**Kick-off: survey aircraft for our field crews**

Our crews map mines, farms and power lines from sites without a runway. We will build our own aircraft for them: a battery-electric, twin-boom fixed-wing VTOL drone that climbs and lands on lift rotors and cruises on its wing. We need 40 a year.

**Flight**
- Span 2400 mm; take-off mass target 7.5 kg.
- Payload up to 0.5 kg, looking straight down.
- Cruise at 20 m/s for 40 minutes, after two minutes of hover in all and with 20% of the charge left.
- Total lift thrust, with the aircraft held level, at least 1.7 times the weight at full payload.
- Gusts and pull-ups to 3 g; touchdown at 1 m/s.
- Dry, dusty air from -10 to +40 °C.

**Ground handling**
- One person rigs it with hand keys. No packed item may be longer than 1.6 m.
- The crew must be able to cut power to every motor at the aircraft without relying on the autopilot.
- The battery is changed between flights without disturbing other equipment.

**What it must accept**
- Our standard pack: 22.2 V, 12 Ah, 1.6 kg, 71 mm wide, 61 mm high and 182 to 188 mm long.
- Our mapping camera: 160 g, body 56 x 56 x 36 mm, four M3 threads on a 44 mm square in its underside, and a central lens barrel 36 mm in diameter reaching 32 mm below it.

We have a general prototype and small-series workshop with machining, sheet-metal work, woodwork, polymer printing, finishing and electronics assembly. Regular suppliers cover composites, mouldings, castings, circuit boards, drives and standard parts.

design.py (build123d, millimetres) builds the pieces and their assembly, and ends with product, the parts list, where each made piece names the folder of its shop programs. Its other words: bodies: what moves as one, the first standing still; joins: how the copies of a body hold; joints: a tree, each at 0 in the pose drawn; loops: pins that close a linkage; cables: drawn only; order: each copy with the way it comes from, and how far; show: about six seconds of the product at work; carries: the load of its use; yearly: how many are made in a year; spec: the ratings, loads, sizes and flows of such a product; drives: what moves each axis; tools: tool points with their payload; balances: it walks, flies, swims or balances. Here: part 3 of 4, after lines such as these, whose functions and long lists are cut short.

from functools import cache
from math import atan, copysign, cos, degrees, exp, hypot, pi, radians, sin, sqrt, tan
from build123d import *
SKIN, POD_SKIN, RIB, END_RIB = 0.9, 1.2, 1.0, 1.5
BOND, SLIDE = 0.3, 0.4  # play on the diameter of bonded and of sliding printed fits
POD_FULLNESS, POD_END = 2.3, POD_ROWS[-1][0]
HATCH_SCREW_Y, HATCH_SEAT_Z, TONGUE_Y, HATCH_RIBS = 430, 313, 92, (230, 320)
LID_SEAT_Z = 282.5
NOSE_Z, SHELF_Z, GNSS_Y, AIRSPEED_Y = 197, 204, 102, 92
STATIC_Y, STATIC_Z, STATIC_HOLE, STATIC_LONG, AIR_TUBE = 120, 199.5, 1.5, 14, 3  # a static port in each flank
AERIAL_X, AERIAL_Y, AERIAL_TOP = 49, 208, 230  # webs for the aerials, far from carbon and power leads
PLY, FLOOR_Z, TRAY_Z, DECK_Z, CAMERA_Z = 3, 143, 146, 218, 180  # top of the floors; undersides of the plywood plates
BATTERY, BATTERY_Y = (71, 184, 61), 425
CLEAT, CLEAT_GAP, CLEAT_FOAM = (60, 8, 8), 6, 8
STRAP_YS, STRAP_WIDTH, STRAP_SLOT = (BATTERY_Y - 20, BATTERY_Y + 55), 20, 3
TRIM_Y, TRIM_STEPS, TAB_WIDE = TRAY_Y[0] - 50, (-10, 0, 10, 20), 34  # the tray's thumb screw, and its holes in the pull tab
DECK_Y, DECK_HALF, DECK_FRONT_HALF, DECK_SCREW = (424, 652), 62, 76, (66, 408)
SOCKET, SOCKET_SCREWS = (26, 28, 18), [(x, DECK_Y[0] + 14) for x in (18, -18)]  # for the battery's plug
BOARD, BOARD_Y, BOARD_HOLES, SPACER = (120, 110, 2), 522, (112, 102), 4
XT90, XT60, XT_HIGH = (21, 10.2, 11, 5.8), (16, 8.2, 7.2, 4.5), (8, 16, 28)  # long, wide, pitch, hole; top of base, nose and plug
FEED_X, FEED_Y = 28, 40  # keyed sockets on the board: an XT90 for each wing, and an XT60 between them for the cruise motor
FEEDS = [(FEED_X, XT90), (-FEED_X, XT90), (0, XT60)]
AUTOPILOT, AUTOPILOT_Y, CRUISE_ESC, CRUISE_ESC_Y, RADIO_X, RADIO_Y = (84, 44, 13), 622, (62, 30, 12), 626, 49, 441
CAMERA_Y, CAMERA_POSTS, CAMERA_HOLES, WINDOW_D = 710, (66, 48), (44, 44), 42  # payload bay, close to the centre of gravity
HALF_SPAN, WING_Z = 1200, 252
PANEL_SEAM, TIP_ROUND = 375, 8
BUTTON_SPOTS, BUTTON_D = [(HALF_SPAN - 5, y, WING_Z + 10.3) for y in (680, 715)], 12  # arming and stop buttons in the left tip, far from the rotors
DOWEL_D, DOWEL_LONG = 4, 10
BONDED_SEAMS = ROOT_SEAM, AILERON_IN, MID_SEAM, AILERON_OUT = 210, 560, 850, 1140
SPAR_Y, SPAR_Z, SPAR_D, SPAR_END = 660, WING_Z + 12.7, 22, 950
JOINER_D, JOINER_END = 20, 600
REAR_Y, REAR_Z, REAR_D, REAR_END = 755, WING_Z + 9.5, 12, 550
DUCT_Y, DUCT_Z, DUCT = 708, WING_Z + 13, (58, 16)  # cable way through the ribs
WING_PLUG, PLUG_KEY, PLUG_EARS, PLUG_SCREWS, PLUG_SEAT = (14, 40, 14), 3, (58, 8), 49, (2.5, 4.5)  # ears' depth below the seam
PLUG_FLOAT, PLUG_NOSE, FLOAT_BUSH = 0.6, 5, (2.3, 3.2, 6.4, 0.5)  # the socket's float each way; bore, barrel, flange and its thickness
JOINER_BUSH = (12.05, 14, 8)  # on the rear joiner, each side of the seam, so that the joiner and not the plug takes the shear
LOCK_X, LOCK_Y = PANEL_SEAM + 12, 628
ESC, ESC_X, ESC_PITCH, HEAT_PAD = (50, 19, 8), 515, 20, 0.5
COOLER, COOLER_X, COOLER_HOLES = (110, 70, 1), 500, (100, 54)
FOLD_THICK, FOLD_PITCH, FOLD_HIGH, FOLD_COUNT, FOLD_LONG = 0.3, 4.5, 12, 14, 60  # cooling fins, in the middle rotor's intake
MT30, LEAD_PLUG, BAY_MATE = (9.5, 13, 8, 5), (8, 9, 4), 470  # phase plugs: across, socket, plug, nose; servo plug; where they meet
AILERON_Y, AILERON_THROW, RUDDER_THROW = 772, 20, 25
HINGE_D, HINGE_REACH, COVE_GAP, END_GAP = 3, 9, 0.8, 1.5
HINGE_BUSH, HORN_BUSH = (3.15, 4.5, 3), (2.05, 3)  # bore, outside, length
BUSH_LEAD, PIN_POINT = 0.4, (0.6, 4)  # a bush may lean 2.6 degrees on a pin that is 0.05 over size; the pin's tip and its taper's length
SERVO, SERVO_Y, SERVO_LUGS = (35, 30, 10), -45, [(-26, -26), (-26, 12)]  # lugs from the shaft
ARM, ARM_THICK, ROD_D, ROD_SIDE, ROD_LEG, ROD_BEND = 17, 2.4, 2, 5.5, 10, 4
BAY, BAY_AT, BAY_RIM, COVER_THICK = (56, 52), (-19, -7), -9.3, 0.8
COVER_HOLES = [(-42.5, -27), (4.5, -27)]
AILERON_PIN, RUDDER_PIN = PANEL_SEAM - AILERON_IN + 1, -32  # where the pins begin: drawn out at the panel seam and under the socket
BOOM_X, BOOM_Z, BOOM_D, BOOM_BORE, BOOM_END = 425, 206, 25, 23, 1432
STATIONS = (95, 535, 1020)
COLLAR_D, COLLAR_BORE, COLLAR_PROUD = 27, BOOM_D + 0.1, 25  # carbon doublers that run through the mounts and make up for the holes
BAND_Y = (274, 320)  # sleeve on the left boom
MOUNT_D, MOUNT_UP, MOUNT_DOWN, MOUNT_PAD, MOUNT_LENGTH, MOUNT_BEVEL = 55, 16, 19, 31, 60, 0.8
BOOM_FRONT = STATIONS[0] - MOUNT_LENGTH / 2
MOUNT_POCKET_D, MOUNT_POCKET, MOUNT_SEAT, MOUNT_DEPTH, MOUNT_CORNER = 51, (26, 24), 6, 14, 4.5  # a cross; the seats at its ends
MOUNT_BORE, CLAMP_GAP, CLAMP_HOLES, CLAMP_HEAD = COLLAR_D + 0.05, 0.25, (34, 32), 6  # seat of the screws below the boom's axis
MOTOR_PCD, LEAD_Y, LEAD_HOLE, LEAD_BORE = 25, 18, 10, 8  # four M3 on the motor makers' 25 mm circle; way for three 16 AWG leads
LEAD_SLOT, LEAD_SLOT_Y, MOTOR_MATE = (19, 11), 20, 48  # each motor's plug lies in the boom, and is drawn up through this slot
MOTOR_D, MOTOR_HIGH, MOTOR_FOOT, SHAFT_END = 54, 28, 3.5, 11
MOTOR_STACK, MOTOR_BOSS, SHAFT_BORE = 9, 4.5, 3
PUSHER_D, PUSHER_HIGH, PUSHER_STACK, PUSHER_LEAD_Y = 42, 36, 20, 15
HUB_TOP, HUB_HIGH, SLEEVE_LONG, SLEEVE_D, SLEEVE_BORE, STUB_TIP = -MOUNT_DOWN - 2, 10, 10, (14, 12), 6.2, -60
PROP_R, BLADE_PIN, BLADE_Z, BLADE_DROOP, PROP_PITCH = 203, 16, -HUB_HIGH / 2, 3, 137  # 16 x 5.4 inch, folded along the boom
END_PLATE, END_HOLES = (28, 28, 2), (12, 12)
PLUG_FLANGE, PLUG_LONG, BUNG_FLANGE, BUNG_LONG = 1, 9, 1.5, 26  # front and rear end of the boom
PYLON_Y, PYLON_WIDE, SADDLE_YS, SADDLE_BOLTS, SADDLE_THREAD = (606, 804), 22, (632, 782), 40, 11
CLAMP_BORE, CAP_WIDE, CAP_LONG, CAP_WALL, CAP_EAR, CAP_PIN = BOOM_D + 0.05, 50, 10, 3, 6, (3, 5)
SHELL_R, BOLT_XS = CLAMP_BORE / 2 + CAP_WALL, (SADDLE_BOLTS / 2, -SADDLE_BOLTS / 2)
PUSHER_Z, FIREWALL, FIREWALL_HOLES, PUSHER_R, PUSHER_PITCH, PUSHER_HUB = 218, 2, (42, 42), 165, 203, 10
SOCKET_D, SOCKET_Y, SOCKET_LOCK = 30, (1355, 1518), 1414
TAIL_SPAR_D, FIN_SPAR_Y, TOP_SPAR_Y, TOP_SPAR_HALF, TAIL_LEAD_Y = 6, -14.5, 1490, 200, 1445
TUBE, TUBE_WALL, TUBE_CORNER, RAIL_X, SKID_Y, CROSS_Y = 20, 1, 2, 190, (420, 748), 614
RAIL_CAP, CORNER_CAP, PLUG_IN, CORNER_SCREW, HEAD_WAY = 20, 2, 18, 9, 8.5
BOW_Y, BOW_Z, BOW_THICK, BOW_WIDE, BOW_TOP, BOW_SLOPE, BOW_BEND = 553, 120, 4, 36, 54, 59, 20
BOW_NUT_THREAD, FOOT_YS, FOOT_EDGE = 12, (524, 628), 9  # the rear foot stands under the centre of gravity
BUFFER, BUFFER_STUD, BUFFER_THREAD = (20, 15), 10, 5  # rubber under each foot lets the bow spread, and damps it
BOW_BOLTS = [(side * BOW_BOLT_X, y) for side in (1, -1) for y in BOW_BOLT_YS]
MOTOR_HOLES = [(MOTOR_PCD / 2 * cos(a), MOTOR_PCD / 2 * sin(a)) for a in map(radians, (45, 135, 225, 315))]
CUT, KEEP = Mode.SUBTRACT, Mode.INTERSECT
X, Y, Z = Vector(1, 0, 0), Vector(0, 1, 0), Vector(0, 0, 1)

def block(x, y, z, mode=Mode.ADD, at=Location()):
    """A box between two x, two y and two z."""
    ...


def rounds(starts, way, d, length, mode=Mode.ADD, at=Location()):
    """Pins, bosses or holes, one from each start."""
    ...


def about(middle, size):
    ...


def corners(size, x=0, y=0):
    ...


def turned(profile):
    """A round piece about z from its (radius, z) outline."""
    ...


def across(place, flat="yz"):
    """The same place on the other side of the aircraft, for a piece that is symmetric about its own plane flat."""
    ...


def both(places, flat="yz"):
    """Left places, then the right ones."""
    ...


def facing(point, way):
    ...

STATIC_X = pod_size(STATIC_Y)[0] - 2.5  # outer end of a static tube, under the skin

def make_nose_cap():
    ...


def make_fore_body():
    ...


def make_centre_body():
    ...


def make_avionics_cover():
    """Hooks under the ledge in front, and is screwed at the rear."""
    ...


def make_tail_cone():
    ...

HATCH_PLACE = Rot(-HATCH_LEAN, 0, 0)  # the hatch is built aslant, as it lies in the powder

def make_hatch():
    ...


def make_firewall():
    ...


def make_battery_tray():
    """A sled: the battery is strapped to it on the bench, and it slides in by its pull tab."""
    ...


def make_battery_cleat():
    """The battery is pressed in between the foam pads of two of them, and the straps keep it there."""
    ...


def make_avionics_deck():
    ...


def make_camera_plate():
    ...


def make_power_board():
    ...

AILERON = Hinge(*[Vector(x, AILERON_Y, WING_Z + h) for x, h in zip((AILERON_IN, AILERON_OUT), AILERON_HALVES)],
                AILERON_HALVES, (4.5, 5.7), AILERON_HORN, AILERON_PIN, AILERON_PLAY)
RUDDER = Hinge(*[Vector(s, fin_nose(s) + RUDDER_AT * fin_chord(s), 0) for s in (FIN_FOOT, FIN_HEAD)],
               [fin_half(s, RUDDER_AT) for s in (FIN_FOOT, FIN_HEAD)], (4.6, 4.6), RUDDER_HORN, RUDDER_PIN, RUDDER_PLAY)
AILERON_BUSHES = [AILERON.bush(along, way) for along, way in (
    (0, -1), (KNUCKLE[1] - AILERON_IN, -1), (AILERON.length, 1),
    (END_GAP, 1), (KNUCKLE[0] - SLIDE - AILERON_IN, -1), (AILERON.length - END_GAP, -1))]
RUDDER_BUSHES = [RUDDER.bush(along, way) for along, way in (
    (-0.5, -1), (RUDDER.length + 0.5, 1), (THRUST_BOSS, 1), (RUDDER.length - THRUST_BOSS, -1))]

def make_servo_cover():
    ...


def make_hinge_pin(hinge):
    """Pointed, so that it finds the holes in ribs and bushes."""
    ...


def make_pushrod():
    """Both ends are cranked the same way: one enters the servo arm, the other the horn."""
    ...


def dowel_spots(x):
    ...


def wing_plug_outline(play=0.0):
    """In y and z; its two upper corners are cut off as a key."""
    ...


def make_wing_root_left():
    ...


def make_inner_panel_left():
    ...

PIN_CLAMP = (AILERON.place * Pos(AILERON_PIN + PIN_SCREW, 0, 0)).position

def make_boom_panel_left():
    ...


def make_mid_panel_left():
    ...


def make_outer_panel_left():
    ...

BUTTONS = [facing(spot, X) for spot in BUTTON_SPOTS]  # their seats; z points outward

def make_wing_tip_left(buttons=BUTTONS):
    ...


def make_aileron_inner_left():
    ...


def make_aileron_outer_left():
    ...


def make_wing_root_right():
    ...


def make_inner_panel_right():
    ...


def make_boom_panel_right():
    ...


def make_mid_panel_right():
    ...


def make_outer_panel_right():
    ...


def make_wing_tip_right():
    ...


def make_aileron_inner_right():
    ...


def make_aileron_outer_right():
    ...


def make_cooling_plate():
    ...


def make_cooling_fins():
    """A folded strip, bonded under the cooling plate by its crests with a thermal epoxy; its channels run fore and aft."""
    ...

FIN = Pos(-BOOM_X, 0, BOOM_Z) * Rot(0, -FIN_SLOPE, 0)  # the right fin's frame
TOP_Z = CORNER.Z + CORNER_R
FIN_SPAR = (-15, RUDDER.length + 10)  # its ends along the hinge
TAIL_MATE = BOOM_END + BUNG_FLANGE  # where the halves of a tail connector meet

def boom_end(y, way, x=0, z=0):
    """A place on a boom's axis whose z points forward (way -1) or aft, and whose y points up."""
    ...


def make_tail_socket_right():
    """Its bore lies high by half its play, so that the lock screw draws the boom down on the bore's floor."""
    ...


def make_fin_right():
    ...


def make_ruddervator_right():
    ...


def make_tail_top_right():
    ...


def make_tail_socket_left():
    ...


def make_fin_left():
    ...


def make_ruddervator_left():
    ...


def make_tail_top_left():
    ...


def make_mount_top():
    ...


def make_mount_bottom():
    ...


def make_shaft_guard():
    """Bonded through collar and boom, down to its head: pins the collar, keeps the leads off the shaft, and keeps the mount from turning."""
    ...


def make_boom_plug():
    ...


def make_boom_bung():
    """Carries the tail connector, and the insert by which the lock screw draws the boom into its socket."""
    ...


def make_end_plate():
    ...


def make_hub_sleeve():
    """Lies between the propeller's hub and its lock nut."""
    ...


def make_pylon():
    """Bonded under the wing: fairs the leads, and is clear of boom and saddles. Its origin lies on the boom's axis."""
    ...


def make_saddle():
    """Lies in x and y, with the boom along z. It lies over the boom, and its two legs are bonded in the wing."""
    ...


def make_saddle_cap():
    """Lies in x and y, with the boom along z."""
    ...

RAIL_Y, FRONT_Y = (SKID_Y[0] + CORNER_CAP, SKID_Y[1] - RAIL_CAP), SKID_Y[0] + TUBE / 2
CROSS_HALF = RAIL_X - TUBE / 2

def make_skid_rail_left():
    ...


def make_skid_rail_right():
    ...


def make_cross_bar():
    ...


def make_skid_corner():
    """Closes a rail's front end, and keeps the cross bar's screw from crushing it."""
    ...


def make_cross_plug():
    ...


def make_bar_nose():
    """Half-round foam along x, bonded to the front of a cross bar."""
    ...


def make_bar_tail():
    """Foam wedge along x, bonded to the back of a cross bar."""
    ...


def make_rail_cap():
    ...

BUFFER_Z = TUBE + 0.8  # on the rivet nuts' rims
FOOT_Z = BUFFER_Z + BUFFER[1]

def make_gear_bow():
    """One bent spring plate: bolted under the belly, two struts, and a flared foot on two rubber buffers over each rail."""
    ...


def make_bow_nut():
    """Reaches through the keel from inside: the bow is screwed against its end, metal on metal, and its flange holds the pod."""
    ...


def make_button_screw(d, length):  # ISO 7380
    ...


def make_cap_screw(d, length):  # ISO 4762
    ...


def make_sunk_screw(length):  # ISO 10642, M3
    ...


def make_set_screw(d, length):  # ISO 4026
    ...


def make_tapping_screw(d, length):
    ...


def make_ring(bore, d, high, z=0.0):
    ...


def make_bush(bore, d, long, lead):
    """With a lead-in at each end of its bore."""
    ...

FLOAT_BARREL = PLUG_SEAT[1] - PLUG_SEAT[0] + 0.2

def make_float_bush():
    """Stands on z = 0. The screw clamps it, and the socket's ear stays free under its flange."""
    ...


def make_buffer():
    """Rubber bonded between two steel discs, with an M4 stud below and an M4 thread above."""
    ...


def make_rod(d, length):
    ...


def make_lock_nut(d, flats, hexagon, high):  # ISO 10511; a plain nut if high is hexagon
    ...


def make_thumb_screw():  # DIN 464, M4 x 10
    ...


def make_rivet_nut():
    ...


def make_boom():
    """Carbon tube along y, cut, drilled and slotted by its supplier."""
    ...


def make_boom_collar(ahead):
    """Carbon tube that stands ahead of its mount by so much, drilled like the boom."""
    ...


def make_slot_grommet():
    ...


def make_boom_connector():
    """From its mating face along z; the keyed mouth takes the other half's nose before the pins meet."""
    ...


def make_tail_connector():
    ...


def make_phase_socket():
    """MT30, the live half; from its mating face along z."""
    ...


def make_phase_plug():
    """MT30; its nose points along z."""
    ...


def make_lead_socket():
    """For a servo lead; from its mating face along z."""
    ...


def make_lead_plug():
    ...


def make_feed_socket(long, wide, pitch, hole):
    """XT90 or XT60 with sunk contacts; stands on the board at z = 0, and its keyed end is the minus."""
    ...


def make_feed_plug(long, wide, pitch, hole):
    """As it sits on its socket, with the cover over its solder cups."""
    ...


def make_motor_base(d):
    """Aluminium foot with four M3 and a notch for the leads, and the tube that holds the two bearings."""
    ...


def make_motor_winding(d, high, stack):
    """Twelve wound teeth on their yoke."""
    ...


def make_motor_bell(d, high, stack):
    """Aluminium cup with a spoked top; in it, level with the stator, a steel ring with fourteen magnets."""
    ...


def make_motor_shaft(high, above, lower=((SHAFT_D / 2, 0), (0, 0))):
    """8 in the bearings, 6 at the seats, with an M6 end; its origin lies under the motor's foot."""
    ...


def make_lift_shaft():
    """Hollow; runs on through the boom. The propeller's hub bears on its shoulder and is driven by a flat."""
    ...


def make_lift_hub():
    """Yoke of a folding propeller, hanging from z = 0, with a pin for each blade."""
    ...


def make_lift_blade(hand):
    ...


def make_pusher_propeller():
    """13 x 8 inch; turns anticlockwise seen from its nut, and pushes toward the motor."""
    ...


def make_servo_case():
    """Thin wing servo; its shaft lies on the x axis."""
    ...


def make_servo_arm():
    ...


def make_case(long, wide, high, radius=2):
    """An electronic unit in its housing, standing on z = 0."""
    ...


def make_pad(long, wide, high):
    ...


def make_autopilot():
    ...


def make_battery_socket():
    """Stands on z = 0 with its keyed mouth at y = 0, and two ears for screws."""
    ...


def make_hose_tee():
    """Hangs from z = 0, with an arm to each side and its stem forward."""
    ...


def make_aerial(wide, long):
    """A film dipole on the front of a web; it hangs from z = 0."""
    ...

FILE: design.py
def make_camera():
    """Stands on z = 0 and looks down."""
    with BuildPart() as camera:
        add(make_case(56, 56, 36, 4))
        rounds([(0, 0, 0)], -Z, 36, 32)
        rounds([(0, 0, -32)], Z, 28, 2, CUT)
        rounds([(x, y, 0) for x, y in corners(CAMERA_HOLES)], Z, 3, 7, CUT)
    return camera.part


def make_gnss():
    return turned([(0, 0), (25, 0), (25, 9), (20, 14), (0, 14)])


def make_push_button():
    """Its rim lies on z = 0."""
    return turned([(0, -16), (6, -16), (6, 0), (8, 0), (8, 1.5), (4.5, 1.5), (4.5, 2.5), (0, 2.5)])


def wing_connector(ear_hole, floor):
    """Either half of the pair at a panel seam, from its mating face along x; its contacts begin at floor."""
    with BuildPart() as half:
        extrude(wing_plug_outline(), amount=WING_PLUG[0], dir=X)
        block(PLUG_SEAT, about(0, PLUG_EARS[0]), about(0, PLUG_EARS[1]))
        rounds([(0, y, 0) for y in about(0, PLUG_SCREWS)], X, ear_hole, PLUG_SEAT[1], CUT)
        if floor < 0:
            extrude(wing_plug_outline(-4), amount=-floor, dir=-X)
            chamfer(half.faces().sort_by(Axis.X)[0].edges(), 0.8)
        else:
            extrude(wing_plug_outline(BOND - 4), amount=floor, dir=X, mode=CUT)
            chamfer(half.faces().sort_by(Axis.X)[0].inner_wires()[0].edges(), 0.8)
        rounds([(floor, y, 0) for y in (-13, 13)], X, 6, 7, CUT)
        rounds([(floor, y, z) for y in (-7.5, -4.5, -1.5, 1.5, 4.5, 7.5) for z in (-2, 2)], X, 1.6, 5, CUT)
    return half.part


def make_wing_plug():
    """Screwed fast; its nose centres the socket before the contacts meet."""
    return wing_connector(2.6, -PLUG_NOSE)


def make_wing_socket():
    """Floats on the bushes in its ears."""
    return wing_connector(FLOAT_BUSH[1] + 2 * PLUG_FLOAT, PLUG_NOSE + 0.3)


def make_strap():
    """Round battery and tray; its origin lies on the tray. Its buckle and its lap of 120 lie on the pack's flank"""
    with BuildPart() as strap:
        with BuildSketch(Plane.XZ):
            with Locations((0, (BATTERY[2] - PLY) / 2)):
                RectangleRounded(BATTERY[0] + 3, BATTERY[2] + PLY + 3, 1.6)
                Rectangle(BATTERY[0], BATTERY[2] + PLY, mode=CUT)
        extrude(amount=STRAP_WIDTH / 2, both=True)
    return strap.part


# ---------------------------------------------------------------- places; left before right, front before rear

SIDES = {"left": 1, "right": -1}
STATION = [Pos(side * BOOM_X, y, BOOM_Z) * Rot(0, 0, 180 * (y > DUCT_Y)) for side in (1, -1) for y in STATIONS]
ROTORS = [f"{side} {place} rotor" for side in SIDES for place in ("front", "middle", "rear")]
HANDS = (-1, 1, -1, 1, -1, 1)  # 1 turns anticlockwise, seen from above
MOTOR = [station * Pos(0, 0, MOUNT_UP) for station in STATION]
HUB = [station * Pos(0, 0, HUB_TOP) for station in STATION]
BLADES = [[hub * Pos(x, 0, BLADE_Z) * Rot(0, 0, 90) for x in (BLADE_PIN, -BLADE_PIN)] for hub in HUB]
PUSHER = Pos(0, POD_END + FIREWALL, PUSHER_Z) * Rot(-90, 0, 0)
BELL_BOSS, WASHER = 1.5, 1.6
BOOM_NOSE = BOOM_FRONT - PLUG_FLANGE
BOOM_TAILS = both([boom_end(TAIL_MATE, -1, BOOM_X, BOOM_Z)])
WING_SOCKET, WING_PLUG_PLACE = Pos(PANEL_SEAM, DUCT_Y, DUCT_Z) * Rot(0, 0, 180), Pos(PANEL_SEAM, DUCT_Y, DUCT_Z)
JOINER_BUSHES = both([facing((PANEL_SEAM, REAR_Y, REAR_Z), heading) for heading in (-X, X)])
ESC_YS, ESC_Z = [DUCT_Y + k * ESC_PITCH for k in (-1, 0, 1)], WING_Z + HEAT_PAD
FOLD_WIDE, FOLD_Z = (FOLD_COUNT - 1) * FOLD_PITCH, WING_Z - COOLER[2] - FOLD_HIGH
BAY_PLUGS = [Plane((BAY_MATE, y, WING_Z + 0.4 * MT30[0]), x_dir=-Y, z_dir=X).location for y in ESC_YS]  # on their flats
TAIL_LEAD_MATE = Plane((BAY_MATE, DUCT_Y + ESC_PITCH / 2, WING_Z + LEAD_PLUG[2] / 2), x_dir=Y, z_dir=X).location
MOTOR_PLUGS = [station * boom_end(MOTOR_MATE, 1, z=(MT30[0] - BOOM_BORE) / 2) for station in STATION]
HINGE_BUSHES = both([*AILERON_BUSHES, *[FIN * place for place in RUDDER_BUSHES]])
SADDLES = [Vector(side * BOOM_X, y, BOOM_Z) for side in (1, -1) for y in SADDLE_YS]
SURFACES = ["left aileron", "right ruddervator", "right aileron", "left ruddervator"]
SERVOS = [AILERON.servo, FIN * RUDDER.servo]
PIN_MOUTHS = both([FIN * RUDDER.place * facing((RUDDER_PIN - 6, 0, 0), -X)])
LOCK_SEAT = BOOM_Z - SOCKET_D / 2 - 4
DECK_TOP = DECK_Z + PLY
BOARD_TOP = DECK_TOP + SPACER + BOARD[2]
FEED_PLACES = [Pos(x, BOARD_Y + FEED_Y, BOARD_TOP) for x, _ in FEEDS]
PAD = 3
TELEMETRY_AERIAL, CONTROL_AERIAL = (10, 76), (9, 35)
AERIALS = [Pos(side * (AERIAL_X + 5), AERIAL_Y, AERIAL_TOP - 1) for side in (1, -1)]


def on_surfaces(*places, flat="yz"):
    """Places given from a servo's shaft, on each of the four surfaces in turn."""
    return both([servo * place for servo in SERVOS for place in places], flat)


def down(x, y, z):
    """A screw or insert that goes in from below."""
    return facing((x, y, z), -Z)


def at(place):
    return list(place.position)


def way(place, axis=Z):
    return list((place * Pos(axis)).position - place.position)


if __name__ == "__main__":
    insert_m3, insert_m4, screw_m3 = make_ring(3, 4, 5, -5), make_ring(4, 5, 6, -6), make_button_screw(3, 8)
    small_tapping, tapping = make_tapping_screw(2.2, 6.5), make_tapping_screw(2.9, 9.5)
    shaft_washer, shaft_nut, motor_bearing = make_ring(6.4, 12, WASHER), make_lock_nut(6, 10, 5.2, 7), make_ring(8, 16, 5)
    hub, button = make_lift_hub(), make_push_button()
    phase_socket, phase_plug = make_phase_socket(), make_phase_plug()
    cw, ccw = ([k for k, hand in enumerate(HANDS) if hand == h] for h in (-1, 1))

    def copies(piece, places):
        return [place * piece for place in places]

    assembly = Compound(children=[
        Pos() * make_centre_body(),  # Centre body-1
        Pos() * make_fore_body(),  # Fore body-1
        Pos() * make_nose_cap(),  # Nose cap-1
        Pos() * make_tail_cone(),  # Tail cone-1
        HATCH_PLACE * make_hatch(),  # Hatch-1
        Pos(0, HATCH_SCREW_Y, HATCH_SEAT_Z) * insert_m3,  # Hatch insert-1
        Pos(0, HATCH_SCREW_Y, HATCH_SEAT_Z + 3) * screw_m3,  # Hatch screw-1
        Pos() * make_avionics_cover(),  # Avionics cover-1
        Pos(0, REAR_Y, LID_SEAT_Z) * insert_m3,  # Avionics cover insert-1
        Pos(0, REAR_Y, LID_SEAT_Z + 2) * screw_m3,  # Avionics cover screw-1
        Pos(0, 0, TRAY_Z) * make_battery_tray(),  # Battery tray-1
        Pos(0, BATTERY_Y, TRAY_Z + PLY) * make_case(*BATTERY),  # Battery-1
        *copies(make_battery_cleat(), [Pos(0, y, TRAY_Z + PLY) for y in about(BATTERY_Y, BATTERY[1] + 2 * CLEAT_GAP + CLEAT[1])]),  # Battery cleat
        *copies(make_pad(CLEAT[0] - 4, CLEAT_FOAM, CLEAT[2]),
                [Pos(0, y, TRAY_Z + PLY) for y in about(BATTERY_Y, BATTERY[1] + 2 * CLEAT_GAP - CLEAT_FOAM)]),  # Cleat pad
        *copies(make_strap(), [Pos(0, y, TRAY_Z + PLY) for y in STRAP_YS]),  # Battery strap
        Pos(0, TRIM_Y, TRAY_Z) * make_ring(4, 5, 8, -8),  # Tray insert-1
        Pos(0, TRIM_Y, TRAY_Z + PLY) * make_thumb_screw(),  # Tray screw-1
        Pos(0, 0, DECK_Z) * make_avionics_deck(),  # Avionics deck-1
        *copies(tapping, [Pos(side * DECK_SCREW[0], DECK_SCREW[1], DECK_TOP) for side in (1, -1)]),  # Deck screw
        Pos(0, BOARD_Y, DECK_TOP + SPACER) * make_power_board(),  # Power board-1
        *copies(make_ring(3.2, 6, SPACER), [Pos(x, y, DECK_TOP) for x, y in corners(BOARD_HOLES, 0, BOARD_Y)]),  # Board spacer

        *copies(make_button_screw(3, 16), [Pos(x, y, BOARD_TOP) for x, y in corners(BOARD_HOLES, 0, BOARD_Y)]),  # Board screw
        *copies(make_lock_nut(3, 5.5, 2.4, 4), [down(x, y, DECK_Z) for x, y in corners(BOARD_HOLES, 0, BOARD_Y)]),  # Board nut
        *copies(make_feed_socket(*XT90), FEED_PLACES[:2]),  # Wing feed socket
        *copies(make_feed_plug(*XT90), FEED_PLACES[:2]),  # Wing feed plug
        FEED_PLACES[2] * make_feed_socket(*XT60),  # Cruise feed socket-1
        FEED_PLACES[2] * make_feed_plug(*XT60),  # Cruise feed plug-1
        Pos(0, DECK_Y[0], DECK_TOP) * make_battery_socket(),  # Battery socket-1
        *copies(make_sunk_screw(12), [down(x, y, DECK_Z) for x, y in SOCKET_SCREWS]),  # Battery socket screw
        *copies(make_lock_nut(3, 5.5, 2.4, 4), [Pos(x, y, DECK_TOP + 2.5) for x, y in SOCKET_SCREWS]),  # Battery socket nut
        Pos(0, AUTOPILOT_Y, DECK_TOP) * make_case(76, 40, PAD),  # Damping pad-1
        Pos(0, AUTOPILOT_Y, DECK_TOP + PAD) * make_autopilot(),  # Autopilot-1
        Pos(RADIO_X, RADIO_Y, DECK_TOP) * make_case(53, 28, 11),  # Telemetry radio-1
        Pos(-RADIO_X, RADIO_Y, DECK_TOP) * make_case(36, 18, 8),  # Control receiver-1
        AERIALS[0] * make_aerial(*TELEMETRY_AERIAL),  # Telemetry aerial-1
        AERIALS[1] * make_aerial(*CONTROL_AERIAL),  # Control aerial-1
        Pos(0, CRUISE_ESC_Y, DECK_Z) * Rot(180, 0, 0) * make_case(*CRUISE_ESC),  # Cruise controller-1
        BUTTONS[0] * button,  # Arming button-1
        BUTTONS[1] * button,  # Stop button-1
        Pos(0, GNSS_Y, SHELF_Z) * make_gnss(),  # Satellite receiver-1
        Pos(0, AIRSPEED_Y, SHELF_Z - END_RIB) * Rot(180, 0, 0) * make_case(24, 20, 11),  # Airspeed sensor-1
        facing((0, 0, NOSE_Z), Y) * make_ring(2, AIR_TUBE, 40),  # Pitot tube-1
        *copies(make_ring(2, AIR_TUBE, STATIC_LONG), both([facing((STATIC_X, STATIC_Y, STATIC_Z), -X)])),  # Static tube
        Pos(0, STATIC_Y, SHELF_Z - END_RIB) * make_hose_tee(),  # Static tee-1
        Pos(0, CAMERA_Y, CAMERA_Z) * make_camera_plate(),  # Camera plate-1
        Pos(0, CAMERA_Y, CAMERA_Z + PLY) * make_camera(),  # Camera-1
        *copies(screw_m3, [down(x, y, CAMERA_Z) for x, y in corners(CAMERA_HOLES, 0, CAMERA_Y)]),  # Camera screw
        *copies(tapping, [Pos(x, y, CAMERA_Z + PLY) for x, y in corners(CAMERA_POSTS, 0, CAMERA_Y)]),  # Plate screw

        PUSHER * Pos(0, 0, -FIREWALL) * make_firewall(),  # Firewall-1
        *copies(insert_m3, [PUSHER * Pos(x, y, -FIREWALL) for x, y in corners(FIREWALL_HOLES)]),  # Firewall insert
        *copies(screw_m3, [PUSHER * Pos(x, y) for x, y in corners(FIREWALL_HOLES)]),  # Firewall screw
        *copies(make_button_screw(3, 6), [PUSHER * down(x, y, -FIREWALL) for x, y in MOTOR_HOLES]),  # Pusher screw
        PUSHER * make_motor_base(PUSHER_D),  # Pusher base-1
        PUSHER * make_motor_winding(PUSHER_D, PUSHER_HIGH, PUSHER_STACK),  # Pusher stator-1
        *copies(motor_bearing, [PUSHER * Pos(0, 0, z) for z in (1, 17)]),  # Pusher bearing
        PUSHER * make_motor_bell(PUSHER_D, PUSHER_HIGH, PUSHER_STACK),  # Pusher bell-1
        PUSHER * make_motor_shaft(PUSHER_HIGH, PUSHER_HUB + SHAFT_END),  # Pusher shaft-1
        PUSHER * Pos(0, 0, PUSHER_HIGH + BELL_BOSS) * make_pusher_propeller(),  # Pusher propeller-1
        PUSHER * Pos(0, 0, PUSHER_HIGH + BELL_BOSS + PUSHER_HUB) * shaft_washer,  # Pusher washer-1
        PUSHER * Pos(0, 0, PUSHER_HIGH + BELL_BOSS + PUSHER_HUB + WASHER) * shaft_nut,  # Pusher nut-1

        facing((-JOINER_END, SPAR_Y, SPAR_Z), X) * make_ring(JOINER_D - 2, JOINER_D, 2 * JOINER_END),  # Main joiner-1
        facing((-REAR_END, REAR_Y, REAR_Z), X) * make_ring(REAR_D - 2, REAR_D, 2 * REAR_END),  # Rear joiner-1
        *copies(make_ring(JOINER_D + 0.1, SPAR_D, SPAR_END - PANEL_SEAM), both([facing((PANEL_SEAM, SPAR_Y, SPAR_Z), X)])),  # Wing spar
        Pos() * make_wing_root_left(),  # Wing root left-1
        Pos() * make_wing_root_right(),  # Wing root right-1
        Pos() * make_inner_panel_left(),  # Inner panel left-1
        Pos() * make_inner_panel_right(),  # Inner panel right-1
        Pos() * make_boom_panel_left(),  # Boom panel left-1
        Pos() * make_boom_panel_right(),  # Boom panel right-1
        Pos() * make_mid_panel_left(),  # Mid panel left-1
        Pos() * make_mid_panel_right(),  # Mid panel right-1
        Pos() * make_outer_panel_left(),  # Outer panel left-1
        Pos() * make_outer_panel_right(),  # Outer panel right-1
        Pos() * make_wing_tip_left(),  # Wing tip left-1
        Pos() * make_wing_tip_right(),  # Wing tip right-1
        *copies(make_rod(DOWEL_D, DOWEL_LONG), both([facing(Vector(spot) - X * DOWEL_LONG / 2, X) for x in BONDED_SEAMS for spot in dowel_spots(x)])),  # Seam dowel
        Pos() * make_aileron_inner_left(),  # Aileron inner left-1
        Pos() * make_aileron_inner_right(),  # Aileron inner right-1
        Pos() * make_aileron_outer_left(),  # Aileron outer left-1
        Pos() * make_aileron_outer_right(),  # Aileron outer right-1
        *copies(make_hinge_pin(AILERON), both([AILERON.pin_place()])),  # Aileron pin
        *copies(insert_m3, both([down(PIN_CLAMP.X, PIN_CLAMP.Y, WING_Z)])),  # Aileron pin insert
        *copies(make_set_screw(3, 6), both([down(PIN_CLAMP.X, PIN_CLAMP.Y, PIN_CLAMP.Z - HINGE_D / 2 - 6)])),  # Aileron pin screw
        *copies(make_bush(*HINGE_BUSH, BUSH_LEAD), HINGE_BUSHES),  # Hinge bush
        *copies(make_bush(*JOINER_BUSH, 0.6), JOINER_BUSHES),  # Joiner bush
        *copies(insert_m4, both([down(LOCK_X, LOCK_Y, WING_Z + 4)])),  # Lock insert
        *copies(make_button_screw(4, 10), both([down(LOCK_X, LOCK_Y, WING_Z)])),  # Panel lock screw
        *copies(make_wing_socket(), both([WING_SOCKET], "xz")),  # Wing socket
        *copies(make_wing_plug(), both([WING_PLUG_PLACE], "xz")),  # Wing plug
        *copies(make_float_bush(), both([WING_SOCKET * facing((PLUG_SEAT[1], y, 0), -X) for y in about(0, PLUG_SCREWS)])),  # Float bush
        *copies(small_tapping, both([half * facing((PLUG_SEAT[1] - grip, y, 0), -X) for half, grip in (
            (WING_SOCKET, FLOAT_BARREL + FLOAT_BUSH[3]), (WING_PLUG_PLACE, PLUG_SEAT[1] - PLUG_SEAT[0])) for y in about(0, PLUG_SCREWS)])),  # Plug screw
        *copies(make_cooling_plate(), both([Pos(COOLER_X, DUCT_Y, WING_Z - COOLER[2])])),  # Cooling plate
        *copies(make_cooling_fins(), [Pos(side * ESC_X - FOLD_WIDE / 2, DUCT_Y - FOLD_LONG / 2, FOLD_Z) for side in (1, -1)]),  # Cooling fins
        *copies(make_pad(ESC[0], 2 * ESC_PITCH + ESC[1], HEAT_PAD), both([Pos(ESC_X, DUCT_Y, WING_Z)])),  # Thermal pad
        *copies(small_tapping, both([down(x, y, WING_Z - COOLER[2]) for x, y in corners(COOLER_HOLES, COOLER_X, DUCT_Y)])),  # Cooler screw
        *copies(make_case(*ESC), both([Pos(ESC_X, y, ESC_Z) for y in ESC_YS])),  # Lift controller
        *copies(phase_socket, both(BAY_PLUGS)),  # Controller socket
        *copies(phase_plug, both(BAY_PLUGS)),  # Loom plug
        *copies(make_lead_socket(), both([TAIL_LEAD_MATE])),  # Tail lead socket
        *copies(make_lead_plug(), both([TAIL_LEAD_MATE])),  # Tail lead plug

        *copies(make_servo_case(), on_surfaces(Pos(), flat="xy")),  # Servo
        *copies(make_servo_arm(), on_surfaces(Pos(), flat="xz")),  # Servo arm
        *copies(small_tapping, on_surfaces(*[down(x, y, -1) for x, y in SERVO_LUGS])),  # Servo screw
        *copies(make_servo_cover(), on_surfaces(Pos(0, 0, BAY_RIM - COVER_THICK / 2), flat="xy")),  # Servo cover
        *copies(small_tapping, on_surfaces(*[down(x, y, BAY_RIM - COVER_THICK) for x, y in COVER_HOLES])),  # Cover screw
        *copies(make_pushrod(), on_surfaces(Pos(0, 0, -ARM), flat="xy")),  # Pushrod
        *copies(make_ring(*HORN_BUSH, ARM_THICK), on_surfaces(facing((-ARM_THICK / 2, -SERVO_Y, -ARM), X))),  # Horn bush
        *copies(make_ring(ROD_D - 0.1, 6, 0.3), on_surfaces(*[facing((-ARM_THICK / 2 - 0.3, y, -ARM), -X) for y in (0, -SERVO_Y)])),  # Rod keeper

        *copies(make_boom(), both([Pos(BOOM_X, 0, BOOM_Z)])),  # Boom
        *copies(make_pylon(), both([Pos(BOOM_X, 0, BOOM_Z)])),  # Pylon
        *copies(make_saddle(), [Pos(p) * Rot(-90, 0, 0) for p in SADDLES]),  # Saddle
        *copies(make_saddle_cap(), [Pos(p) * Rot(90, 0, 0) for p in SADDLES]),  # Saddle cap
        *copies(make_rod(*CAP_PIN), [facing(p + Z * SHELL_R, -Z) for p in SADDLES[::2]]),  # Saddle pin
        *copies(make_cap_screw(4, 16), [down(p.X + x, p.Y, BOOM_Z - CAP_EAR) for p in SADDLES for x in BOLT_XS]),  # Saddle bolt
        *copies(make_boom_collar(0), STATION[::3]),  # Front collar
        *copies(make_boom_collar(COLLAR_PROUD), STATION[1:3] + STATION[4:]),  # Boom collar
        facing((BOOM_X, BAND_Y[0], BOOM_Z), Y) * make_ring(COLLAR_BORE, COLLAR_D, BAND_Y[1] - BAND_Y[0]),  # Boom band-1
        *copies(make_boom_plug(), both([boom_end(BOOM_NOSE, 1, BOOM_X, BOOM_Z)])),  # Boom plug
        *copies(make_end_plate(), both([facing((BOOM_X, BOOM_NOSE, BOOM_Z), -Y)])),  # End plate
        *copies(small_tapping, both([facing((x, BOOM_NOSE - END_PLATE[2], z), -Y) for x, z in corners(END_HOLES, BOOM_X, BOOM_Z)])),  # End screw
        *copies(make_shaft_guard(), [s * Pos(0, 0, -COLLAR_D / 2) for s in STATION]),  # Shaft guard
        *copies(make_slot_grommet(), both([Pos(BOOM_X, DUCT_Y, BOOM_Z + 9)])),  # Slot grommet
        *copies(make_boom_bung(), BOOM_TAILS),  # Boom bung
        *copies(make_boom_connector(), BOOM_TAILS),  # Boom connector
        *copies(make_tail_connector(), both([boom_end(TAIL_MATE, 1, -BOOM_X, BOOM_Z)])),  # Tail connector
        *copies(make_ring(LEAD_BORE, LEAD_HOLE + 0.2, 5, -5), [*(m * Pos(0, LEAD_Y) for m in MOTOR), PUSHER * Pos(0, PUSHER_LEAD_Y)]),  # Lead bush
        *copies(phase_socket, MOTOR_PLUGS),  # Loom socket
        *copies(phase_plug, MOTOR_PLUGS),  # Motor plug
        *copies(make_mount_top(), STATION),  # Mount top
        *copies(make_mount_bottom(), STATION),  # Mount bottom
        *copies(make_cap_screw(3, 12), [s * down(x, y, -CLAMP_HEAD) for s in STATION for x, y in corners(CLAMP_HOLES)]),  # Clamp screw
        *copies(make_button_screw(3, 6), [s * down(x, y, MOUNT_DEPTH) for s in STATION for x, y in MOTOR_HOLES]),  # Motor screw
        *copies(make_motor_base(MOTOR_D), MOTOR),  # Motor base
        *copies(make_motor_winding(MOTOR_D, MOTOR_HIGH, MOTOR_STACK), MOTOR),  # Motor stator
        *copies(motor_bearing, [m * Pos(0, 0, z) for m in MOTOR for z in (1, 17)]),  # Motor bearing
        *copies(make_motor_bell(MOTOR_D, MOTOR_HIGH, MOTOR_STACK), MOTOR),  # Motor bell
        *copies(make_lift_shaft(), MOTOR),  # Motor shaft
        *copies(shaft_washer, [m * Pos(0, 0, MOTOR_HIGH + BELL_BOSS) for m in MOTOR]),  # Bell washer
        *copies(shaft_nut, [m * Pos(0, 0, MOTOR_HIGH + BELL_BOSS + WASHER) for m in MOTOR]),  # Bell nut
        *copies(hub, [HUB[k] for k in cw]),  # Hub CW
        *copies(hub, [HUB[k] for k in ccw]),  # Hub CCW
        *copies(make_lift_blade(-1), [place for k in cw for place in BLADES[k]]),  # Blade CW
        *copies(make_lift_blade(1), [place for k in ccw for place in BLADES[k]]),  # Blade CCW
        *copies(make_hub_sleeve(), [h * down(0, 0, -HUB_HIGH) for h in HUB]),  # Hub sleeve
        *copies(shaft_nut, [h * down(0, 0, -HUB_HIGH - SLEEVE_LONG) for h in HUB]),  # Hub nut

        FIN * make_tail_socket_right(),  # Tail socket right-1
        across(FIN) * make_tail_socket_left(),  # Tail socket left-1
        FIN * make_fin_right(),  # Fin right-1
        across(FIN) * make_fin_left(),  # Fin left-1
        FIN * make_ruddervator_right(),  # Ruddervator right-1
        across(FIN) * make_ruddervator_left(),  # Ruddervator left-1
        Pos() * make_tail_top_right(),  # Tail top right-1
        Pos() * make_tail_top_left(),  # Tail top left-1
        *copies(make_ring(4, TAIL_SPAR_D, FIN_SPAR[1] - FIN_SPAR[0] - 1), both([FIN * RUDDER.place * facing((FIN_SPAR[0], FIN_SPAR_Y, 0), X)])),  # Fin spar
        *copies(make_hinge_pin(RUDDER), both([FIN * RUDDER.pin_place()])),  # Ruddervator pin
        *copies(insert_m4, PIN_MOUTHS),  # Pin insert
        *copies(make_set_screw(4, 6), PIN_MOUTHS),  # Pin screw
        facing((-TOP_SPAR_HALF, TOP_SPAR_Y, TOP_Z), X) * make_ring(4, TAIL_SPAR_D, 2 * TOP_SPAR_HALF),  # Top spar-1
        facing((-8, TOP_SPAR_Y + 48, TOP_Z), X) * make_rod(HINGE_D, 16),  # Top pin-1
        *copies(insert_m4, both([down(BOOM_X, SOCKET_LOCK, BOOM_Z - BOOM_BORE / 2 + 0.5)])),  # Socket insert
        *copies(make_button_screw(4, 16), both([down(BOOM_X, SOCKET_LOCK, LOCK_SEAT)])),  # Socket lock screw

        Pos(0, BOW_Y) * make_gear_bow(),  # Gear bow-1
        *copies(make_bow_nut(), [Pos(x, y, BOW_Z) for x, y in BOW_BOLTS]),  # Bow nut
        *copies(make_button_screw(4, 12), [down(x, y, BOW_Z - BOW_THICK) for x, y in BOW_BOLTS]),  # Bow screw
        Pos(RAIL_X, RAIL_Y[0]) * make_skid_rail_left(),  # Skid rail left-1
        Pos(-RAIL_X, RAIL_Y[0]) * make_skid_rail_right(),  # Skid rail right-1
        *copies(make_cross_bar(), [Pos(CROSS_HALF, y) * Rot(0, 0, 90) for y in (FRONT_Y, CROSS_Y)]),  # Cross bar
        *copies(make_bar_nose(), [Pos(0, y - TUBE / 2) for y in (FRONT_Y, CROSS_Y)]),  # Bar nose
        *copies(make_bar_tail(), [Pos(0, y + TUBE / 2) for y in (FRONT_Y, CROSS_Y)]),  # Bar tail
        *copies(make_skid_corner(), both([Pos(RAIL_X, RAIL_Y[0])])),  # Skid corner
        *copies(make_cross_plug(), both([Pos(CROSS_HALF, y) * Rot(0, 0, 90) for y in (FRONT_Y, CROSS_Y)])),  # Cross plug
        *copies(insert_m4, both([facing((CROSS_HALF, y, TUBE / 2), X) for y in (FRONT_Y, CROSS_Y)])),  # Cross insert
        *copies(make_button_screw(4, 6), both([facing((CROSS_HALF + TUBE_WALL, CROSS_Y, TUBE / 2), X)])),  # Cross screw
        *copies(make_button_screw(4, 25), both([facing((CROSS_HALF + TUBE, FRONT_Y, TUBE / 2), X)])),  # Corner screw
        *copies(tapping, both([Pos(CROSS_HALF - CORNER_SCREW, y, TUBE) for y in (FRONT_Y, CROSS_Y)])),  # Skid screw
        *copies(make_rail_cap(), both([Pos(RAIL_X, RAIL_Y[1]) * Rot(0, 0, 180)])),  # Rail cap
        *copies(make_rivet_nut(), both([Pos(RAIL_X, y, TUBE) for y in FOOT_YS])),  # Rivet nut
        *copies(make_buffer(), both([Pos(RAIL_X, y, BUFFER_Z) for y in FOOT_YS])),  # Gear buffer
        *copies(make_button_screw(4, 8), both([Pos(RAIL_X, y, FOOT_Z + BOW_THICK) for y in FOOT_YS])),  # Foot screw
    ])


# ---------------------------------------------------------------- product

GREY, BLACK, ANODISED = "#8f98a5 paint", "#1d1d1f plastic", "#202022 anodised"
CARBON = {"material": "carbon fibre", "finish": "#232324 plastic"}
LIFT_MOTOR = "brushless outrunner motor 400 KV 22.2 V 30 A, 54 x 28, long through shaft"
PUSHER_MOTOR = "brushless outrunner motor 480 KV 22.2 V 800 W, 42 x 36"
SERVO_UNIT = "thin wing servo 7.4 V 0.8 N m 1.4 A at stall, metal gears, 30 x 10 x 35"
PLUG_UNIT = "keyed blind-mate wing connector with guide nose and floating ears, 2 poles of 6 mm for 100 A and 12 signal pins"
PHASE_UNIT = "keyed connector MT30, 3 poles, 15 A, 30 A peak"
LEAD_UNIT = "keyed latching servo connector, 3 pins of 3 A"
WING_FEED_UNIT, CRUISE_FEED_UNIT = "keyed connector XT90, 45 A, 90 A peak", "keyed connector XT60, 30 A, 60 A peak"
BUTTON_UNIT = "sealed momentary push button 12 mm, normally open, 36 V 2 A"
TAIL_UNIT = "keyed blind-mate connector, 3 floating pins of 3 A"


def each(name, first, count=1):
    """The copies name-first and on."""
    return [f"{name}-{first + k}" for k in range(count)]


def share(name, k, count):
    """The k-th set (from 0) of count copies."""
    return each(name, k * count + 1, count)


def made(material, finish, *names, **more):
    return {name: {"folder": name.lower().replace(" ", "_"), "material": material, "finish": finish, **more} for name in names}


def standard(size, *names, **more):
    return {name: {"bought": size, **more} for name in names}


def unit(name, grams, finish=BLACK, **more):
    return {"bought": name, "grams": grams, "finish": finish, **more}


def tapped(d, pitch, holes, z0, z1):
    return [{"male": False, "d": d, "pitch": pitch, "from": [x, y, z0], "to": [x, y, z1]} for x, y in holes]


def threaded(d, pitch, *spans):
    return [{"male": True, "d": d, "pitch": pitch, "from": [0, 0, z0], "to": [0, 0, z1]} for z0, z1 in spans]


def handed(*names):
    return [f"{name} {side}" for name in names for side in SIDES]


def propeller_parts(k):
    """Hub and blades of the k-th rotor."""
    hand, n = "CW" if HANDS[k] < 0 else "CCW", HANDS[:k].count(HANDS[k])
    return share(f"Hub {hand}", n, 1) + share(f"Blade {hand}", n, 2)


def motor_parts(k):
    return [f"Motor {part}-{k + 1}" for part in ("base", "stator", "bell", "shaft")] + share("Motor bearing", k, 2)


def collar(k):
    """The collar of the k-th station."""
    return f"Boom collar-{k - k // 3}" if k % 3 else f"Front collar-{k // 3 + 1}"


def bushes(k):
    """The k-th surface's hinge bushes, each with the piece that it sits in."""
    side = SURFACES[k].split()[0]
    hosts = ["Tail socket", "Tail top", "Ruddervator", "Ruddervator"] if k % 2 else [
        "Boom panel", "Mid panel", "Wing tip", "Aileron inner", "Aileron inner", "Aileron outer"]
    first = 1 + k // 2 * len(HINGE_BUSHES) // 2 + k % 2 * len(AILERON_BUSHES)
    return [(f"Hinge bush-{first + n}", f"{host} {side}-1") for n, host in enumerate(hosts)]


def dowels(k, seam):
    return share("Seam dowel", k * len(BONDED_SEAMS) + seam, 2)


def surface_parts(k):
    side = SURFACES[k].split()[0]
    return [f"Ruddervator {side}-1"] if k % 2 else [f"Aileron inner {side}-1", f"Aileron outer {side}-1"]


pieces = {
    **made("PA12", GREY, "Centre body", "Fore body", "Nose cap", "Tail cone", "Hatch", "Avionics cover",
           *handed("Wing root", "Inner panel", "Boom panel", "Mid panel", "Outer panel", "Wing tip", "Aileron inner", "Aileron outer",
                   "Tail socket", "Fin", "Ruddervator", "Tail top")),
    **made("PA12", GREY, "Wing tip left",
           threads=[{"male": False, "d": BUTTON_D, "pitch": 0.75, "from": [x, y, z], "to": [x - 4, y, z]} for x, y, z in BUTTON_SPOTS]),
    **made("PA12", "#1d1d1f paint", "Pylon", "Skid corner", "Cross plug", "Rail cap", "Boom plug", "Boom bung"),
    **made("plywood", "plywood", "Battery tray", "Battery cleat", "Avionics deck", "Camera plate"),
    **made("aluminium 6061-T6", ANODISED, "Mount bottom", "Hub sleeve", "Saddle cap", "End plate", "Firewall",
           "Shaft guard", *handed("Skid rail"), "Cross bar"),
    **made("aluminium 7075-T6", ANODISED, "Gear bow"),
    **made("aluminium 6061-T6", ANODISED, "Mount top", threads=tapped(3, 0.5, corners(CLAMP_HOLES), CLAMP_GAP, MOUNT_UP)),
    **made("aluminium 6061-T6", ANODISED, "Bow nut", threads=tapped(4, 0.7, [(0, 0)], 0, BOW_NUT_THREAD)),
    **made("aluminium 6061-T6", ANODISED, "Saddle",
           threads=[{"male": False, "d": 4, "pitch": 0.7, "from": [x, -CLAMP_GAP, 0], "to": [x, -SADDLE_THREAD, 0]} for x in BOLT_XS]),
    **made("aluminium 5052-H32", ANODISED, "Cooling plate"),
    **made("aluminium 3003-H14", ANODISED, "Cooling fins"),
    **made("aluminium 5052-H32", GREY, "Servo cover"),
    **made("spring steel", "zinc steel", "Pushrod"),
    **made("FR4", "green", "Power board"),
    **standard("INSERT M3x5", "Hatch insert", "Avionics cover insert", "Firewall insert", "Aileron pin insert"),
    **standard("INSERT M4x6", "Lock insert", "Socket insert", "Pin insert", "Cross insert"),
    **standard("INSERT M4x8", "Tray insert"),
    **standard("ISO7380 M3x6", "Pusher screw", "Motor screw"),
    **standard("ISO7380 M3x8", "Hatch screw", "Avionics cover screw", "Camera screw", "Firewall screw"),
    **standard("ISO10642 M3x12", "Battery socket screw"),
    **standard("ISO7380 M3x16", "Board screw"),
    **standard("ISO7380 M4x6", "Cross screw"),
    **standard("ISO7380 M4x8", "Foot screw"),
    **standard("ISO7380 M4x10", "Panel lock screw"),
    **standard("ISO7380 M4x12", "Bow screw"),
    **standard("ISO7380 M4x16", "Socket lock screw"),
    **standard("ISO7380 M4x25", "Corner screw"),
    **standard("ISO4026 M3x6", "Aileron pin screw"),
    **standard("ISO4026 M4x6", "Pin screw"),
    **standard("ISO4762 M3x12", "Clamp screw"),
    **standard("ISO4762 M4x16", "Saddle bolt"),
    **standard("ISO2338 3x5", "Saddle pin"),
    **standard("TAPPING 2.2x6.5", "Cooler screw", "Servo screw", "Cover screw", "Plug screw"),
    **standard("TAPPING 2.2x6.5", "End screw", finish="stainless steel"),
    **standard("TAPPING 2.9x9.5", "Deck screw", "Plate screw", "Skid screw"),
    **standard("ISO10511 M3", "Board nut", "Battery socket nut"),
    **standard("ISO7040 M6", "Bell nut", "Pusher nut", finish="stainless steel"),
    **standard("ISO7040 M6", "Hub nut", finish="blackened steel"),
    **standard("ISO7089 M6", "Bell washer", "Pusher washer", finish="stainless steel"),
    "Tray screw": unit("aluminium knurled thumb screw DIN 464 M4 x 10", 3, "aluminium", material="aluminium", threads=threaded(4, 0.7, (0, -10))),
    "Hinge bush": unit("dry-running polymer bush 3 x 4.5 x 3, chamfered, reamed to 3.15", 0.04, "grey plastic", material="PA6"),
    "Joiner bush": unit("dry-running polymer bush 12 x 14 x 8, chamfered", 0.45, "grey plastic", material="PA6"),
    "Float bush": unit("flanged brass spacer 2.3 x 3.2 x 2.2", 0.2, "brass", material="brass"),
    "Gear buffer": unit("rubber-metal buffer 20 x 15, 55 Shore A, M4 stud and M4 thread", 11, "black rubber",
                        threads=threaded(4, 0.7, (0, -BUFFER_STUD)) + tapped(4, 0.7, [(0, 0)], BUFFER[1], BUFFER[1] - BUFFER_THREAD)),
    "Horn bush": unit("brass bush 2.05 x 3 x 2.4", 0.08, "brass", material="brass"),
    "Rivet nut": unit("aluminium rivet nut M4", 0.5, "aluminium", material="aluminium", threads=tapped(4, 0.7, [(0, 0)], -3, -9)),
    "Board spacer": unit("nylon spacer 6 x 3.2 x 4", 0.2, "white plastic", material="PA6"),
    "Rod keeper": unit("spring steel push-on clip for a 2 mm rod", 0.06, "steel", material="spring steel", flexible=True),
    "Boom": unit("carbon tube 25 x 23 x 1367, drilled", 155, **CARBON),
    "Boom collar": unit("telescoping carbon tube 27 x 25.1 x 110, drilled", 12.8, **CARBON),
    "Front collar": unit("telescoping carbon tube 27 x 25.1 x 85, drilled", 9.8, **CARBON),
    "Boom band": unit("telescoping carbon tube 27 x 25.1 x 46", 5.5, **CARBON),
    "Main joiner": unit("carbon tube 20 x 18 x 1200", 110, **CARBON),
    "Rear joiner": unit("carbon tube 12 x 10 x 1100, ground to h9", 58, **CARBON),
    "Wing spar": unit("telescoping carbon tube 22 x 20.1 x 575", 56, **CARBON),
    "Fin spar": unit("carbon tube 6 x 4 x 278", 7, **CARBON),
    "Top spar": unit("carbon tube 6 x 4 x 400", 10, **CARBON),
    "Aileron pin": unit("carbon rod 3 x 773, pointed", 8, **CARBON),
    "Ruddervator pin": unit("carbon rod 3 x 295, pointed", 3.2, **CARBON),
    "Seam dowel": unit("carbon rod 4 x 10", 0.2, **CARBON),
    "Top pin": unit("carbon rod 3 x 16", 0.2, **CARBON),

    "Motor base": unit(LIFT_MOTOR, 14, ANODISED, threads=tapped(3, 0.5, MOTOR_HOLES, 0, MOTOR_BOSS)),
    "Motor stator": unit(LIFT_MOTOR, 72, "copper"),
    "Motor bearing": unit(LIFT_MOTOR, 3.5, "steel"),
    "Motor bell": unit(LIFT_MOTOR, 48, ANODISED),
    "Motor shaft": unit(LIFT_MOTOR, 29, "steel",
                        threads=threaded(6, 1, (MOTOR_HIGH + 1, MOTOR_HIGH + SHAFT_END), (HUB_TOP - HUB_HIGH - 6 - MOUNT_UP, STUB_TIP - MOUNT_UP))),
    "Pusher base": unit(PUSHER_MOTOR, 10, ANODISED, threads=tapped(3, 0.5, MOTOR_HOLES, 0, MOTOR_BOSS)),
    "Pusher stator": unit(PUSHER_MOTOR, 72, "copper"),
    "Pusher bearing": unit(PUSHER_MOTOR, 3.5, "steel"),
    "Pusher bell": unit(PUSHER_MOTOR, 61, ANODISED),
    "Pusher shaft": unit(PUSHER_MOTOR, 18, "steel", threads=threaded(6, 1, (PUSHER_HIGH + PUSHER_HUB - 1, PUSHER_HIGH + PUSHER_HUB + SHAFT_END))),
    "Pusher propeller": unit("carbon pusher propeller 13 x 8", 24, **CARBON),
    **{f"Hub {hand}": unit(f"folding carbon propeller 16 x 5.4 {hand}", 9, ANODISED) for hand in ("CW", "CCW")},
    **{f"Blade {hand}": unit(f"folding carbon propeller 16 x 5.4 {hand}", 11, **CARBON) for hand in ("CW", "CCW")},
    "Servo": unit(SERVO_UNIT, 24),
    "Servo arm": unit(SERVO_UNIT, 2),
    "Lift controller": unit("brushless speed controller 40 A 6S with active braking", 14, "#24406e plastic"),
    "Cruise controller": unit("brushless speed controller 60 A 6S with active braking", 48, "#24406e plastic"),
    "Boom connector": unit(TAIL_UNIT, 2),
    "Tail connector": unit(TAIL_UNIT, 2),
    **{name: unit(PHASE_UNIT, 1.2, "yellow plastic") for name in ("Controller socket", "Loom plug", "Loom socket", "Motor plug")},
    **{f"Tail lead {half}": unit(LEAD_UNIT, 0.4) for half in ("socket", "plug")},
    **{f"Wing feed {half}": unit(WING_FEED_UNIT, 7, "yellow plastic") for half in ("socket", "plug")},
    **{f"Cruise feed {half}": unit(CRUISE_FEED_UNIT, 3.5, "yellow plastic") for half in ("socket", "plug")},
    "Thermal pad": unit("self-adhesive thermal pad 50 x 59 x 0.5, 1.5 W/mK", 2.6, "grey plastic"),
    "Lead bush": unit("slit rubber bush 10.2 x 8 x 5", 0.19, "black rubber", material="rubber"),
    "Slot grommet": unit("nylon edge grommet for a 72 x 12 slot", 0.7, material="PA6"),
    "Wing socket": unit(PLUG_UNIT, 11, "yellow plastic"),
    "Wing plug": unit(PLUG_UNIT, 11, "yellow plastic"),
    "Battery": unit("lithium polymer pack 22.2 V 12 Ah 25 C with protection, 250 A fuse, thermistor and QS8-S plug", 1600, "#2b4f9e plastic"),
    "Battery socket": unit("anti-spark panel socket QS8-S, 110 A, 300 A peak", 16),
    "Battery strap": unit("hook-and-loop strap 20 x 400 with buckle", 8, "black fabric", material="fabric"),
    "Cleat pad": unit("self-adhesive foam strip 56 x 8 x 8", 0.4, "grey foam", material="foam"),
    "Bar nose": unit("EPP foam half round 18 x 9 x 356", 1.4, "grey foam", material="foam"),
    "Bar tail": unit("EPP foam wedge 18 x 36 x 356", 3.8, "grey foam", material="foam"),
    "Damping pad": unit("self-adhesive damping foam 76 x 40 x 3", 2, "grey foam", material="foam"),
    "Autopilot": unit("autopilot 5 V 2 W with 16 outputs, gyros and barometer", 58, "#d8772a plastic"),
    "Telemetry radio": unit("telemetry radio 868 MHz 5 V 1 W", 22),
    "Control receiver": unit("control receiver 2.4 GHz 5 V", 6),
    "Telemetry aerial": unit("self-adhesive film dipole antenna 868 MHz", 1),
    "Control aerial": unit("self-adhesive film dipole antenna 2.4 GHz", 0.5),
    "Satellite receiver": unit("satellite receiver with compass 5 V", 32),
    "Airspeed sensor": unit("differential pressure sensor 5 V", 4),
    "Pitot tube": unit("brass tube 3 x 2 x 40", 1.3, "brass", material="brass"),
    "Static tube": unit("brass tube 3 x 2 x 14", 0.5, "brass", material="brass"),
    "Static tee": unit("nylon hose tee 3 mm", 0.3, "white plastic", material="PA6"),
    "Arming button": unit(BUTTON_UNIT, 6, "stainless steel", threads=threaded(12, 0.75, (0, -12))),
    "Stop button": unit(f"red {BUTTON_UNIT}", 6, "#c0281e anodised", threads=threaded(12, 0.75, (0, -12))),
    "Camera": unit("mapping camera 24 MP 5 V with 25 mm lens", 160, threads=tapped(3, 0.5, corners(CAMERA_HOLES), 0, 7)),
}

bodies = {"frame": ["Centre body-1"],
          "pusher": ["Pusher bell-1", "Pusher shaft-1", "Pusher propeller-1", "Pusher washer-1", "Pusher nut-1"]}
joints = [{"name": "pusher", "type": "hinge", "on": "frame", "moves": "pusher", "at": at(PUSHER), "axis": way(PUSHER)}]
drives = [{"joint": "pusher", "by": ["Pusher stator-1", "Pusher bell-1"], "rated": 0.5, "peak": 0.8, "speed": 54000}]
loops, unfold = [], {}
# Machine screws without a lock nut go in with threadlocker, which is not listed
joins = [["Fore body-1", "Centre body-1", "glue"], ["Nose cap-1", "Fore body-1", "glue"], ["Tail cone-1", "Centre body-1", "glue"],
         ["Main joiner-1", "Centre body-1", "glue"], ["Rear joiner-1", "Centre body-1", "glue"],
         ["Hatch insert-1", "Fore body-1", "press"], ["Tray insert-1", "Fore body-1", "press"],
         ["Avionics cover insert-1", "Centre body-1", "press"], ["Autopilot-1", "Damping pad-1", "glue"],
         ["Tail top left-1", "Tail top right-1", "glue"], ["Top spar-1", "Tail top right-1", "glue"], ["Top pin-1", "Tail top right-1", "glue"],
         ["Top spar-1", "Tail top left-1", "glue"], ["Boom band-1", "Boom-1", "glue"], ["Lead bush-7", "Firewall-1", "press"],
         *[[copy, "Nose cap-1", "glue"] for copy in ("Pitot tube-1", *each("Static tube", 1, 2), "Static tee-1", "Satellite receiver-1", "Airspeed sensor-1")],
         *[[f"{name}-1", "Avionics deck-1", "glue"] for name in ("Damping pad", "Telemetry radio", "Control receiver", "Cruise controller")],
         *[[f"{name} aerial-1", "Fore body-1", "glue"] for name in ("Telemetry", "Control")],
         *[[f"{name} button-1", "Wing tip left-1", "glue"] for name in ("Arming", "Stop")],
         *[[f"Bar {half}-{n}", f"Cross bar-{n}", "glue"] for half in ("nose", "tail") for n in (1, 2)],
         *[[strap, "Battery-1", "tie"] for strap in each("Battery strap", 1, 2)],
         *[[cleat, "Battery tray-1", "glue"] for cleat in each("Battery cleat", 1, 2)],
         *[[f"Cleat pad-{n}", f"Battery cleat-{n}", "glue"] for n in (1, 2)],
         *[[socket, "Power board-1", "solder"] for socket in (*each("Wing feed socket", 1, 2), "Cruise feed socket-1")],
         *[[insert, "Tail cone-1", "press"] for insert in each("Firewall insert", 1, 4)],
         *[[nut, "Centre body-1", "glue"] for nut in each("Bow nut", 1, 4)]]

for k, rotor in enumerate(ROTORS):
    n, (hub_copy, *blade_copies), boom = k + 1, propeller_parts(k), f"Boom-{k // 3 + 1}"
    bodies[rotor] = [hub_copy, *[f"{name}-{n}" for name in ("Motor bell", "Motor shaft", "Bell washer", "Bell nut", "Hub sleeve", "Hub nut")]]
    joints.append({"name": rotor, "type": "hinge", "on": "frame", "moves": rotor, "at": at(MOTOR[k]), "axis": [0, 0, 1]})
    drives.append({"joint": rotor, "by": [f"Motor stator-{n}", f"Motor bell-{n}"], "rated": 0.45, "peak": 0.7, "speed": 42000})
    for letter, blade_copy, place, out in zip("AB", blade_copies, BLADES[k], (-90, 90)):
        name = f"{rotor[:-6]} blade {letter}"
        bodies[name], unfold[name] = [blade_copy], out
        joints.append({"name": name, "type": "hinge", "on": rotor, "moves": name, "at": at(place), "axis": [0, 0, 1], "slack": True})
    joins += [[collar(k), boom, "glue"], [f"Shaft guard-{n}", boom, "glue"],
              [f"Mount top-{n}", collar(k), "clamp"], [f"Mount bottom-{n}", collar(k), "clamp"], [f"Lead bush-{n}", f"Mount top-{n}", "press"],
              [f"Loom socket-{n}", boom, "rests"]]  # the mated pair lies on the boom's floor, kept there by its six leads

SHAFTS, ROD_PINS = on_surfaces(Pos(), flat="xy"), on_surfaces(Pos(0, 0, -ARM), flat="xy")
HINGES, HORN_PINS = on_surfaces(Pos(0, -SERVO_Y, 0), flat="xy"), on_surfaces(Pos(0, -SERVO_Y, -ARM), flat="xy")
for k, surface in enumerate(SURFACES):
    n, arm, rod, axis = k + 1, f"{surface} servo", f"{surface} rod", way(SHAFTS[k], X)
    throw = RUDDER_THROW if k % 2 else AILERON_THROW
    carried = [bush for bush, host in bushes(k) if host in surface_parts(k)]
    bodies |= {surface: [*surface_parts(k), *carried, f"Horn bush-{n}"], arm: [f"Servo arm-{n}"], rod: [f"Pushrod-{n}", *share("Rod keeper", k, 2)]}
    joints += [{"name": arm, "type": "hinge", "on": "frame", "moves": arm, "at": at(SHAFTS[k]), "axis": axis, "range": [-throw, throw]},
               {"name": rod, "type": "hinge", "on": arm, "moves": rod, "at": at(ROD_PINS[k]), "axis": axis},
               {"name": surface, "type": "hinge", "on": "frame", "moves": surface, "at": at(HINGES[k]), "axis": axis, "range": [-throw, throw]}]
    loops.append({"between": [rod, surface], "at": at(HORN_PINS[k]), "axis": axis})
    drives.append({"joint": arm, "by": [f"Servo-{n}", f"Servo arm-{n}"], "rated": 0.4, "peak": 0.8, "speed": 400})
    joins += [[keeper, f"Pushrod-{n}", "press"] for keeper in share("Rod keeper", k, 2)]
    joins += [[bush, host, "glue"] for bush, host in [*bushes(k), (f"Horn bush-{n}", surface_parts(k)[0])]]
